**Hand-over after the visit to the isotope laboratories**

They need a small throw-away vial with a twist-off cap for liquid scintillation counting. Technicians fill, cap, shake and count hundreds a day. Volume is 5 million a year. It is a cheap consumable, so cost matters more than looks.

**Fits**
- Racks have holes 16.5 to 18 mm wide and 40 mm deep. Keep the body to 16.3 mm. Above the rack the cap may be 18.5 mm across.
- Counter lifts are set for a closed height of 56.5 to 57.5 mm.
- Dispenser nozzles are up to 10 mm across. Nothing inside may catch a pipette tip or hold back sample.

**Use**
- Their protocols are written for the 6.5 mL size. It must take 6.5 mL, capped, at room temperature. The normal fill is 5 mL, kept at -20 to 50 °C.
- Light from the sample must get out through the side.
- Contents are water, ethanol and some toluene cocktails. The toluene ones are counted the same day.
- It must stay shut and tight at 0.5 bar inside.
- One hand often holds a pipette. Closing should be one short movement with nothing to line up, and at most 50 N.
- Opening is with gloves: at most 300 N mm, and off within 240 degrees. A cap that lets go suddenly sprays radioactive liquid.
- It must stand on a bench tilted by 10 degrees, full or empty.
- Used vials are burned as radioactive waste, paid for by weight. Keep an empty one under 5 g.

**Maker**
A laboratory-plastics firm with extrusion, blow moulding, injection moulding, thermoforming, a toolroom, printing, assembly and packing. Outside suppliers offer resins, glass tube, rubber seals, foil, liners and metal pressings.

# The design

**What the brief loads**

Pressure sets the latch. At 0.5 bar over a 13.2 mm mouth, the cap is lifted by 0.05 N/mm² × π/4 × 13.2² = 6.8 N. The other loads are a thumb of up to 50 N and a gloved twist. The wall hardly works: 0.05 × 6.6 / 0.7 = 0.5 MPa, even in a neck 0.7 mm thick. Capacity, closing and controlled opening therefore shape the design.

**1. A straight tube, because the bore must empty and be moulded**

A bottle with a narrow neck would give more volume behind a small mouth, but its shoulder catches tips and holds back liquid. I use a bore that widens all the way to the mouth, at 0.5 degrees a side.

The mouth then sets the capacity. With 12.5 mm, only about 6.0 mL fits below the seal. With 13 mm it is 6.54 mL, but so little air is left over a fill of 6.5 mL that capping would add about 0.4 bar, and over 0.5 bar in a bore 0.05 mm small all along. With 13.2 mm it is 6.75 mL, and 6.96 mL to the rim.

The outside tapers with the bore, from 16 mm under the neck to 15.2 mm at the base. This keeps the tube's wall at about 1.48 mm up to the neck and leaves at least 0.25 mm a side in the tightest rack hole.

**2. Unpigmented HDPE for the vial**

- Glass passes more light, but a 1 mm wall weighs π × 15 × 1 × 56 mm³ × 2.2 g/cm³ = 5.8 g before it has a cap. It doesn't burn either.
- Polystyrene is clear, but toluene dissolves it.
- HDPE is translucent, tough in the cold and gives a little at the neck, which the closure needs. Its weakness is that toluene creeps through it within hours.

**3. Push on, twist off**

- A screw thread opens gently, but closing it takes a turn and a judgement of tightness.
- A plain push-in stopper closes in one movement, but is pulled off against its friction and lets go at once.

I combine them. Two lugs inside the cap snap under barbs on the neck. To open, the cap is turned anticlockwise. The lugs run along a level groove, meet 45-degree ramps and climb them. The plug loses its squeeze over the first 0.65 mm or so of a 3.2 mm rise, so pressure escapes while the cap is still guided.

The barbs' undersides are level, so pressure pushes the lugs straight up and cannot unwind the cap.

**4. The neck, built outward from the mouth**

| Diameter | mm |
|---|---|
| Mouth | 13.2 |
| Neck | 14.6 |
| Barbs and collar | 15.4 |
| Inside of skirt | 15.6 |
| Outside of cap | 17.0 |

Counted from the ledge where the neck begins, the groove runs from 1 to 2.8 mm. The barb has a 0.3 mm land above it, then a lead-in 1.4 mm long that takes up 0.4 mm of radius.

The lugs' tips lie on 14.8 mm, so each catches (15.4 - 14.8) / 2 = 0.3 mm and clears the groove's floor by 0.1 mm. Skirt and neck go oval to let them pass; there is no separate spring.

**5. Nothing to line up**

A lug pushed straight down could land in a ramp's channel and stop there, unlatched. A gabled rib therefore roofs each ramp. Its flanks stand at 55 degrees and turn the cap by up to about 30 degrees, until the lugs reach the barb. The lugs are pointed below to slide off these ribs, and the same 45-degree faces bear flat on the ramps.

The cap must be free to turn while it is pushed. That is the price of two ramps and a straight push.

**6. A plug in place of a liner**

A liner or rubber ring is a third piece, and one more material for toluene to attack. A ring moulded under the cap's top does the job. It is 13.4 mm across in a 13.2 mm mouth, a squeeze of 0.2 mm. With both diameters held to ±0.05 mm, the squeeze stays between 0.1 and 0.3 mm.

The neck's rim meets the ceiling and ends the push. The skirt stays 0.2 mm off the ledge, so it cannot hold the ceiling up. The lugs' tops slope at 45 degrees and sit 0.05 mm high against the barbs' edge, which draws the ceiling onto the rim.

**7. White medical-grade PP for the cap**

PP is stiffer than HDPE, which suits the plug and lugs, and it flows into a 0.7 mm skirt. Fifty-six shallow ribs give gloves a grip. The flutes between them are only 0.1 mm deep and leave about 0.6 mm of wall.

**8. A base that stands**

The floor is 1.2 mm thick and rises 0.5 mm round its centre, so the gate's pip stays off the bench. The vial rests on a ring about 12.8 mm across. With the centre of mass about 29 mm up, it tips at atan(6.4 / 29) = 12 degrees.

**Making 5 million of each**

- **Vial: injection moulding.** Extrusion blow moulding makes tubes cheaply, but doesn't hold a mouth to 0.05 mm. The gate is in the base, a long cooled core forms the bore, and two slides form the neck. Each ramp faces one slide so that it draws freely. The parting lines stay outside, away from the seal.
- **Cap: injection moulding,** gated in the top. The lugs are the only undercut, 0.38 mm deep. Their sloped, rounded tops let the warm cap be pushed off a plain core, without a collapsing one. About 1 mm of steel remains between plug and skirt.
- **Bought parts:** none, only resin.

**Putting it together**

1. Let both pieces cool to size.
2. Check for short shots, flash and oval mouths.
3. Stand the vial in a nest.
4. Press the cap straight down with a head that lets it turn, until it snaps.
5. Test samples for leaks and opening torque, then pack.

**Check against the brief**

| Target | Verdict |
|---|---|
| Body up to 16.3 mm, rack holes | Met: 16 mm; the skirt's foot is 46.2 mm up, above a 40 mm deep hole |
| Cap up to 18.5 mm | Met: 17 mm |
| Closed height 56.5 to 57.5 mm | Met: 57.0 mm |
| 10 mm nozzle, nothing to catch a tip | Met: 13.2 mm mouth, no shoulder |
| Nothing to hold back sample | To be tested; the hollow plug and the ring round the raised floor can keep a drop |
| 6.5 mL, capped | Volume met: 6.92 mL closed, 6.75 mL of it below the plug. Capping that fill is to be tested: it adds about 0.2 bar, even if the bore is 0.05 mm small all along |
| Under 5 g | Met: about 4 g |
| Stands at 10 degrees | Met: about 12 degrees |
| Off within 240 degrees | Met: 187 degrees from the groove's closed end, the longest way; 90 if the lugs start 55 degrees from the ramps |
| At most 300 N mm | To be tested; estimate 175 |
| No sudden release | Missed: a hard clockwise twist can unlatch a cap under pressure, see below. Opening the right way is to be tested; the ramps guide the plug out |
| At most 50 N to close | To be tested; estimate 30 N |
| Nothing to line up | Narrowly missed: within about 1 degree of a rib's peak the cap may need a slight turn. Can the laboratories live with that in 2 of 180 degrees, or 1 capping in 90? |
| Shut and tight at 0.5 bar | Missed: new lugs should hold about 16 N against 6.8, but the worst pieces only about 7 N after hours at 50 °C. Tightness is to be tested |
| -20 to 50 °C with 5 mL | To be tested; see below |
| Light through the side | To be tested in a counter |
| Water, ethanol, toluene | To be tested; toluene loss limits the counting time |
| Cheap | Not costed; two mouldings and no bought part |

**Weak spots**

- After hours at 50 °C the latch may relax to about 10 N, or 7 N in the worst pieces. That doesn't surely cover 6.8 N. Deeper lugs would hold better, but are harder to strip off the core undamaged. The skirt must therefore grow thicker outward until even the worst pieces hold well above the lift at 50 °C; by how much has to be worked out, as closing and stripping get harder too.
- PP loses toughness in the cold, so capped vials need drop tests at -20 °C.
- Capping over 6.5 mL squeezes the last 0.42 mL of air. The plug sweeps π/4 × 13.2² × 0.65 = 89 mm³, which adds 89 / 420 = 0.2 bar. That fill is for room temperature only. The price of the 13.2 mm mouth is 3% more lift on the latch than with 13 mm.
- A gripper that holds the cap rigidly can leave a lug standing on a rib.
- A hard clockwise twist, estimated at 400 N mm, forces the lugs past the grooves' closed ends and unlatches them for a short way. Someone tightening a cap under pressure could do that, so the closed ends must stop the lugs more squarely; their shape has to be worked out with the slides and tested by gloved hands.

The model below still has the thin skirt and the closed ends that give way. It can't be released until both are changed.

design.py (build123d, millimetres) builds the pieces and their assembly, and ends with product, the parts list, where each made piece names the folder of its shop programs. Its other words: bodies: what moves as one, the first standing still; joints: a tree, each at 0 in the pose drawn; holds_by: the pair that keeps a setting, or hand, or load; flexible: thin and springy; stops: copies that meet at the end of a range; order: each copy with the way it comes from, and how far; show: about six seconds of the product at work; comes_out: pulls right out; yearly: how many are made in a year; spec: the ratings, loads, sizes and flows of such a product; turn: leaves its place by turning.

FILE: design.py
"""Mini scintillation vial, 6.5 mL, with a cap that snaps on and twists off."""

from math import cos, radians, sin, tan

from build123d import *


DRAFT = tan(radians(0.5))
LEAD_IN_W, LEAD_IN_H = 0.15, 0.5  # in the mouths of vial and cap

# Vial
VIAL_H, LEDGE_Z = 55.9, 46
TUBE_D, BASE_D, BASE_ROUND = 16, 15.2, 1.2
MOUTH_D = 13.2  # leaves enough air over 6.5 mL for the plug to squeeze
FLOOR_T, FLOOR_ROUND = 1.2, 0.8
RECESS_D, RECESS_FLAT_D, RECESS_H = 6, 2, 0.5  # the floor rises round the gate, so that its pip clears the bench

NECK_D, BARB_D = 14.6, 15.4
RIM_ROUND = 0.3  # leads the lugs onto the neck
GROOVE_Z, GROOVE_H = 1, 1.8
BARB_LAND, BARB_LEAD = 0.3, 1.4
STARTS = 2  # one ramp faces each slide of the mould
RAMP_ANGLE, RAMP_L, RAMP_ROUND = 45, 8, 1.5  # its foot lies in the middle of the neck
CHANNEL_W = 2.3
GUIDE_L, GUIDE_END = 5.7, 2  # a gabled rib that roofs the whole ramp
GUIDE_ANGLE, GUIDE_BEVEL = 55, 25  # steep enough to turn the cap under a thumb
STOP_X = 2.45  # closed end of the groove

# Cap; heights count from the foot of the skirt
CAP_D, CAP_H, CAP_ROUND = 17, 10.8, 1
RIBS, BAND_H = 56, 1.5
FLUTE_R, FLUTE_DEPTH, FLUTE_RUN_OUT = 0.25, 0.1, 0.4
TOP_T, CEILING_ROUND = 1.1, 0.3
SKIRT_BORE = BARB_D + 0.2
LUG_D = BARB_D - 0.6  # across the tips; shallow enough to strip off the core
LUG_W, LUG_ROUND = 2.4, 0.2  # a V with the slope of the ramps
LUG_BACK = 45  # slope of its top, which strips off the core and wedges under the barb
LUG_TIP_ROUND, LUG_ROOT_ROUND = 0.3, 0.4  # at both ends of that slope, so that the core's edge doesn't shave it
LUG_PRELOAD = 0.05  # this much higher than the barb's underside, so that it draws the ceiling onto the rim
LUG_PLAY = 0.1  # over the groove's floor
LUG_TURN = -55  # from the foot of the ramp, as snapped on
PLUG_D = MOUTH_D + 0.2  # tight in the mouth; both are held to 0.05
PLUG_NOSE_D, PLUG_BORE = 12.9, 12
PLUG_H, CREST_DROP, CREST_ROUND = 1.5, 0.9, 1.2  # down from the ceiling

# Cap's travel: turns in degrees anticlockwise, lifts from its seat
# It opens in a quarter turn from here, and in 50 to 185 degrees from other places in the groove
STOP_TURN, RAMP_TURN, TOP_TURN, OPEN_TURN = -97, -LUG_TURN, 80, 90
RAMP_LIFT, LIFT_OFF = 3.2, 12

BORE_END_D = MOUTH_D - 2 * DRAFT * (VIAL_H - LEAD_IN_H - FLOOR_T)
BARB_Z = GROOVE_Z + GROOVE_H
CEILING_Z = CAP_H - TOP_T
CAP_Z = VIAL_H - CEILING_Z  # the rim bears on the ceiling
CLOSED_H = CAP_Z + CAP_H
LUG_Z = LEDGE_Z + GROOVE_Z + LUG_PLAY - CAP_Z  # point of the V, before it is rounded
SIDES = [Plane.XZ.rotated((0, 0, 360 / STARTS * k)) for k in range(STARTS)]
ON_BASE = (Align.CENTER, Align.CENTER, Align.MIN)


def corner(sketch, x, y):
    return sketch.vertices().sort_by_distance((x, y))[0]


def neck_finish():
    """Collar, barbs and guide ribs, less the tracks in which the cap's lugs run."""
    slope, gable = radians(RAMP_ANGLE), radians(GUIDE_ANGLE)
    uphill = Vector(cos(slope), sin(slope))
    foot = Vector(0, GROOVE_Z)
    head = foot + uphill * RAMP_L
    roof = head + Vector(-sin(slope), cos(slope)) * CHANNEL_W
    knee = Vector(roof.X - (roof.Y - BARB_Z) / tan(slope), BARB_Z)
    eave = knee + uphill * GUIDE_L
    peak = eave + Vector(-cos(gable), sin(gable)) * GUIDE_END
    crest_z = BARB_Z + BARB_LAND
    with BuildPart() as finish:
        # Guide ribs, whose bevelled flanks steer a descending lug onto the barb on either side
        for side in SIDES:
            with BuildSketch(side.offset(BARB_D / 2)):
                Polygon(knee, eave, peak, (peak.X - (peak.Y - BARB_Z) / tan(gable), BARB_Z), align=None)
            extrude(amount=-2 * (BARB_D - NECK_D), taper=-GUIDE_BEVEL)
        with Locations((0, 0, crest_z)):
            Cone(BARB_D / 2, BARB_D / 2 - DRAFT * RAMP_L, RAMP_L, align=ON_BASE, mode=Mode.INTERSECT)
        # Collar and barb, with the lead-in on top
        with BuildSketch(Plane.XZ):
            Polygon((0, 0), (BARB_D / 2, 0), (BARB_D / 2, crest_z), (NECK_D / 2, crest_z + BARB_LEAD),
                    (0, crest_z + BARB_LEAD), align=None)
        revolve()
        # Level groove that runs into the ramp, and the closed end of the next groove
        with BuildSketch(*SIDES) as track:
            Polygon((-BARB_D, GROOVE_Z), foot, head, roof, knee, (-BARB_D, BARB_Z), align=None)
            fillet([corner(track, foot.X, foot.Y), corner(track, knee.X, knee.Y)], RAMP_ROUND)
            Polygon((STOP_X + LUG_W / 2, GROOVE_Z), (BARB_D, GROOVE_Z), (BARB_D, BARB_Z), (STOP_X, BARB_Z),
                    (STOP_X, GROOVE_Z + LUG_W / 2 * tan(slope)), align=None)
        extrude(amount=BARB_D, mode=Mode.SUBTRACT)
    return finish.part


def make_vial():
    with BuildPart() as vial:
        # Tube and neck
        with BuildSketch(Plane.XZ) as outside:
            Polygon((0, RECESS_H), (RECESS_FLAT_D / 2, RECESS_H), (RECESS_D / 2, 0), (BASE_D / 2, 0),
                    (TUBE_D / 2, LEDGE_Z), (NECK_D / 2, LEDGE_Z), (NECK_D / 2, VIAL_H), (0, VIAL_H), align=None)
            fillet(corner(outside, BASE_D / 2, 0), BASE_ROUND)
            fillet(corner(outside, NECK_D / 2, VIAL_H), RIM_ROUND)
        revolve()
        with Locations((0, 0, LEDGE_Z)):
            add(neck_finish())
        # Bore, with a lead-in for the plug
        with BuildSketch(Plane.XZ) as bore:
            Polygon((0, FLOOR_T + RECESS_H), (RECESS_FLAT_D / 2, FLOOR_T + RECESS_H), (RECESS_D / 2, FLOOR_T),
                    (BORE_END_D / 2, FLOOR_T), (MOUTH_D / 2, VIAL_H - LEAD_IN_H), (MOUTH_D / 2 + LEAD_IN_W, VIAL_H),
                    (0, VIAL_H), align=None)
            fillet(corner(bore, BORE_END_D / 2, FLOOR_T), FLOOR_ROUND)
        revolve(mode=Mode.SUBTRACT)
    return vial.part


def make_cap():
    crest_z, nose_z = CEILING_Z - CREST_DROP, CEILING_Z - PLUG_H
    skirt_top_r, plug_top_r = SKIRT_BORE / 2 - DRAFT * (CEILING_Z - LEAD_IN_H), PLUG_BORE / 2 - DRAFT * PLUG_H
    rib_draft = DRAFT * (CAP_H - BAND_H)
    shoulder_z = LUG_Z + LUG_W / 2 * tan(radians(RAMP_ANGLE))
    back = tan(radians(LUG_BACK))
    catch_z = LEDGE_Z + BARB_Z - CAP_Z + LUG_PRELOAD - (BARB_D - LUG_D) / 2 * back
    root_r = SKIRT_BORE / 2 - DRAFT * (catch_z - LEAD_IN_H)
    root_z = catch_z + (root_r - LUG_D / 2) * back
    with BuildPart() as cap:
        # Lugs: pointed below, to slide off the guide ribs and to bear flat on the ramps
        with BuildSketch(*[side.rotated((0, 0, LUG_TURN)) for side in SIDES]) as lug:
            Polygon((0, LUG_Z), (LUG_W / 2, shoulder_z), (LUG_W / 2, CEILING_Z), (-LUG_W / 2, CEILING_Z),
                    (-LUG_W / 2, shoulder_z), align=None)
            fillet(corner(lug, 0, LUG_Z), LUG_ROUND)
        extrude(amount=SKIRT_BORE / 2)
        # Their tips and sloped tops
        with BuildSketch(Plane.XZ) as tips:
            Polygon((0, 0), (LUG_D / 2, 0), (LUG_D / 2, catch_z), (root_r, root_z), (root_r, CAP_H), (0, CAP_H), align=None)
            fillet(corner(tips, LUG_D / 2, catch_z), LUG_TIP_ROUND)
            fillet(corner(tips, root_r, root_z), LUG_ROOT_ROUND)
        revolve(mode=Mode.SUBTRACT)
        # Skirt and top; under the top hangs the plug seal, with a rounded nose and no undercut
        with BuildSketch(Plane.XZ) as shell:
            Polygon((SKIRT_BORE / 2 + LEAD_IN_W, 0), (CAP_D / 2, 0), (CAP_D / 2, BAND_H), (CAP_D / 2 - rib_draft, CAP_H),
                    (0, CAP_H), (0, CEILING_Z), (skirt_top_r, CEILING_Z), (SKIRT_BORE / 2, LEAD_IN_H), align=None)
            Polygon((plug_top_r, CEILING_Z), (PLUG_BORE / 2, nose_z), (PLUG_NOSE_D / 2, nose_z),
                    (PLUG_D / 2, crest_z), (PLUG_D / 2, CEILING_Z), align=None)
            fillet(corner(shell, CAP_D / 2, CAP_H), CAP_ROUND)
            fillet(corner(shell, PLUG_D / 2, crest_z), CREST_ROUND)
            fillet([corner(shell, r, CEILING_Z) for r in (skirt_top_r, plug_top_r)], CEILING_ROUND)
        revolve()
        # Flutes between the grip ribs, open toward the top; below, they run out into the band without a notch
        with BuildSketch(Plane.XZ):
            Polygon((0, BAND_H - FLUTE_RUN_OUT), (FLUTE_R, BAND_H + FLUTE_RUN_OUT), (FLUTE_R + rib_draft, CAP_H),
                    (0, CAP_H), align=None)
        flute = revolve(mode=Mode.PRIVATE)
        with PolarLocations(CAP_D / 2 + FLUTE_R - FLUTE_DEPTH, RIBS):
            add(flute, mode=Mode.SUBTRACT)
    return cap.part


if __name__ == "__main__":
    assembly = Compound(children=[
        Location((0, 0, 0)) * make_vial(),  # Vial-1
        Location((0, 0, CAP_Z)) * make_cap(),  # Cap-1
    ])

CLOSURE = ["Cap-1", "Vial-1"]
BAR = 0.5
ON_RIBS, ON_TOP, ON_TUBE = [CAP_D / 2, 0, CAP_Z + CAP_H / 2], [0, 0, CLOSED_H], [TUBE_D / 2, 0, LEDGE_Z - 8]

product = {
    "name": "Mini scintillation vial, 6.5 mL",
    "yearly": 5000000,
    "pieces": {
        "Vial": {"folder": "vial", "material": "HDPE", "finish": "#cfd0ce plastic"},  # unpigmented and translucent
        # Skirt and neck go oval as the two lugs pass the barb; the top is stiff
        "Cap": {"folder": "cap", "material": "PP medical", "finish": "#f3ecdc plastic", "flexible": True},
    },
    "bodies": {"vial": ["Vial-1"], "cap": ["Cap-1"]},
    # Seated, the cap turns from STOP_TURN to RAMP_TURN; beyond that the ramps tie its turn to its lift
    "joints": [{"name": "cap", "type": "turn-slide", "on": "vial", "moves": "cap", "at": [0, 0, CAP_Z], "axis": [0, 0, 1],
                "range": {"turn": [STOP_TURN, OPEN_TURN], "slide": [0, LIFT_OFF]}, "comes_out": True, "holds_by": CLOSURE}],
    # The rim stops the push, and the grooves' closed ends stop a clockwise turn
    "stops": [{"joint": "cap.slide", "at": 0, "between": CLOSURE}, {"joint": "cap.turn", "at": STOP_TURN, "between": CLOSURE}],
    "order": [{"put": ["Vial-1"]}, {"put": ["Cap-1"], "from": [0, 0, 1], "travel": LIFT_OFF}],
    "show": [
        {"move": {"cap.turn": RAMP_TURN}, "seconds": 0.7},
        {"move": {"cap.turn": TOP_TURN, "cap.slide": RAMP_LIFT}, "seconds": 1},
        {"move": {"cap.turn": OPEN_TURN}, "seconds": 0.4},
        {"move": {"cap.slide": LIFT_OFF}, "seconds": 1.2},
        {"move": {"cap.turn": 0}, "seconds": 1.2},
        {"move": {"cap.slide": RAMP_LIFT}, "seconds": 1},
        {"move": {"cap.slide": 0}, "seconds": 0.4},
    ],
    "spec": {
        "size": [CAP_D, CAP_D, CLOSED_H], "grams": 4,
        # Rated for 6.5 mL capped at room temperature, and for the usual fill of 5 mL over the whole range
        "wetted": CLOSURE, "meets": ["water", "ethanol", "toluene"], "range_c": [-20, 50], "bar": BAR,
        "loads": [{"in": "Vial-1", "bar": BAR}, {"on": "Cap-1", "newtons": 50, "way": [0, 0, -1], "at": ON_TOP}],
        "acts": [
            {"act": "lift", "mate": "bench", "from": 0, "to": 60, "grip": "Vial-1", "at": ON_TUBE,
             "curve": [[0, 0.04], [60, 0.04]], "source": "worked"},
            {"act": "twist cap to its ramps", "joint": "cap.turn", "from": 0, "to": RAMP_TURN, "grip": "Cap-1", "at": ON_RIBS,
             "hold": "Vial-1", "by": [CLOSURE], "curve": [[0, 0], [2, 120], [8, 100], [RAMP_TURN - 2, 95], [RAMP_TURN, 175]], "source": "worked"},
            # The cap turns on to OPEN_TURN as it rises; a twist of 175 N mm draws the plug, or this pull if it is free to turn
            {"act": "draw cap up its ramps", "joint": "cap.slide", "from": 0, "to": RAMP_LIFT, "grip": "Cap-1", "at": ON_RIBS,
             "hold": "Vial-1", "by": [CLOSURE], "curve": [[0, 0], [0.05, 25], [0.2, 22], [0.65, 0.01], [RAMP_LIFT, 0.01]], "source": "worked"},
            {"act": "lift cap off", "joint": "cap.slide", "from": RAMP_LIFT, "to": LIFT_OFF, "grip": "Cap-1", "at": ON_RIBS,
             "hold": "Vial-1", "curve": [[RAMP_LIFT, 0.005], [LIFT_OFF, 0.005]], "source": "worked"},
            # A lug that lands on a guide rib first turns the cap, by 30 degrees at most: the grip must leave it free to turn
            {"act": "push cap", "joint": "cap.slide", "from": LIFT_OFF, "to": 0, "grip": "Cap-1", "at": ON_TOP,
             "hold": "Vial-1", "by": [CLOSURE], "source": "worked",
             "curve": [[LIFT_OFF, 0], [3, 0], [1.9, 12], [1.7, 7], [0.65, 8], [0.35, 29], [0.2, 8], [0.1, 7], [0, 30]]},
            {"act": "tube from hole", "mate": "mini vial rack", "from": 0, "to": 40, "grip": "Cap-1", "at": ON_RIBS,
             "curve": [[0, 0.1], [40, 0.1]], "source": "worked"},
        ],
    },
}
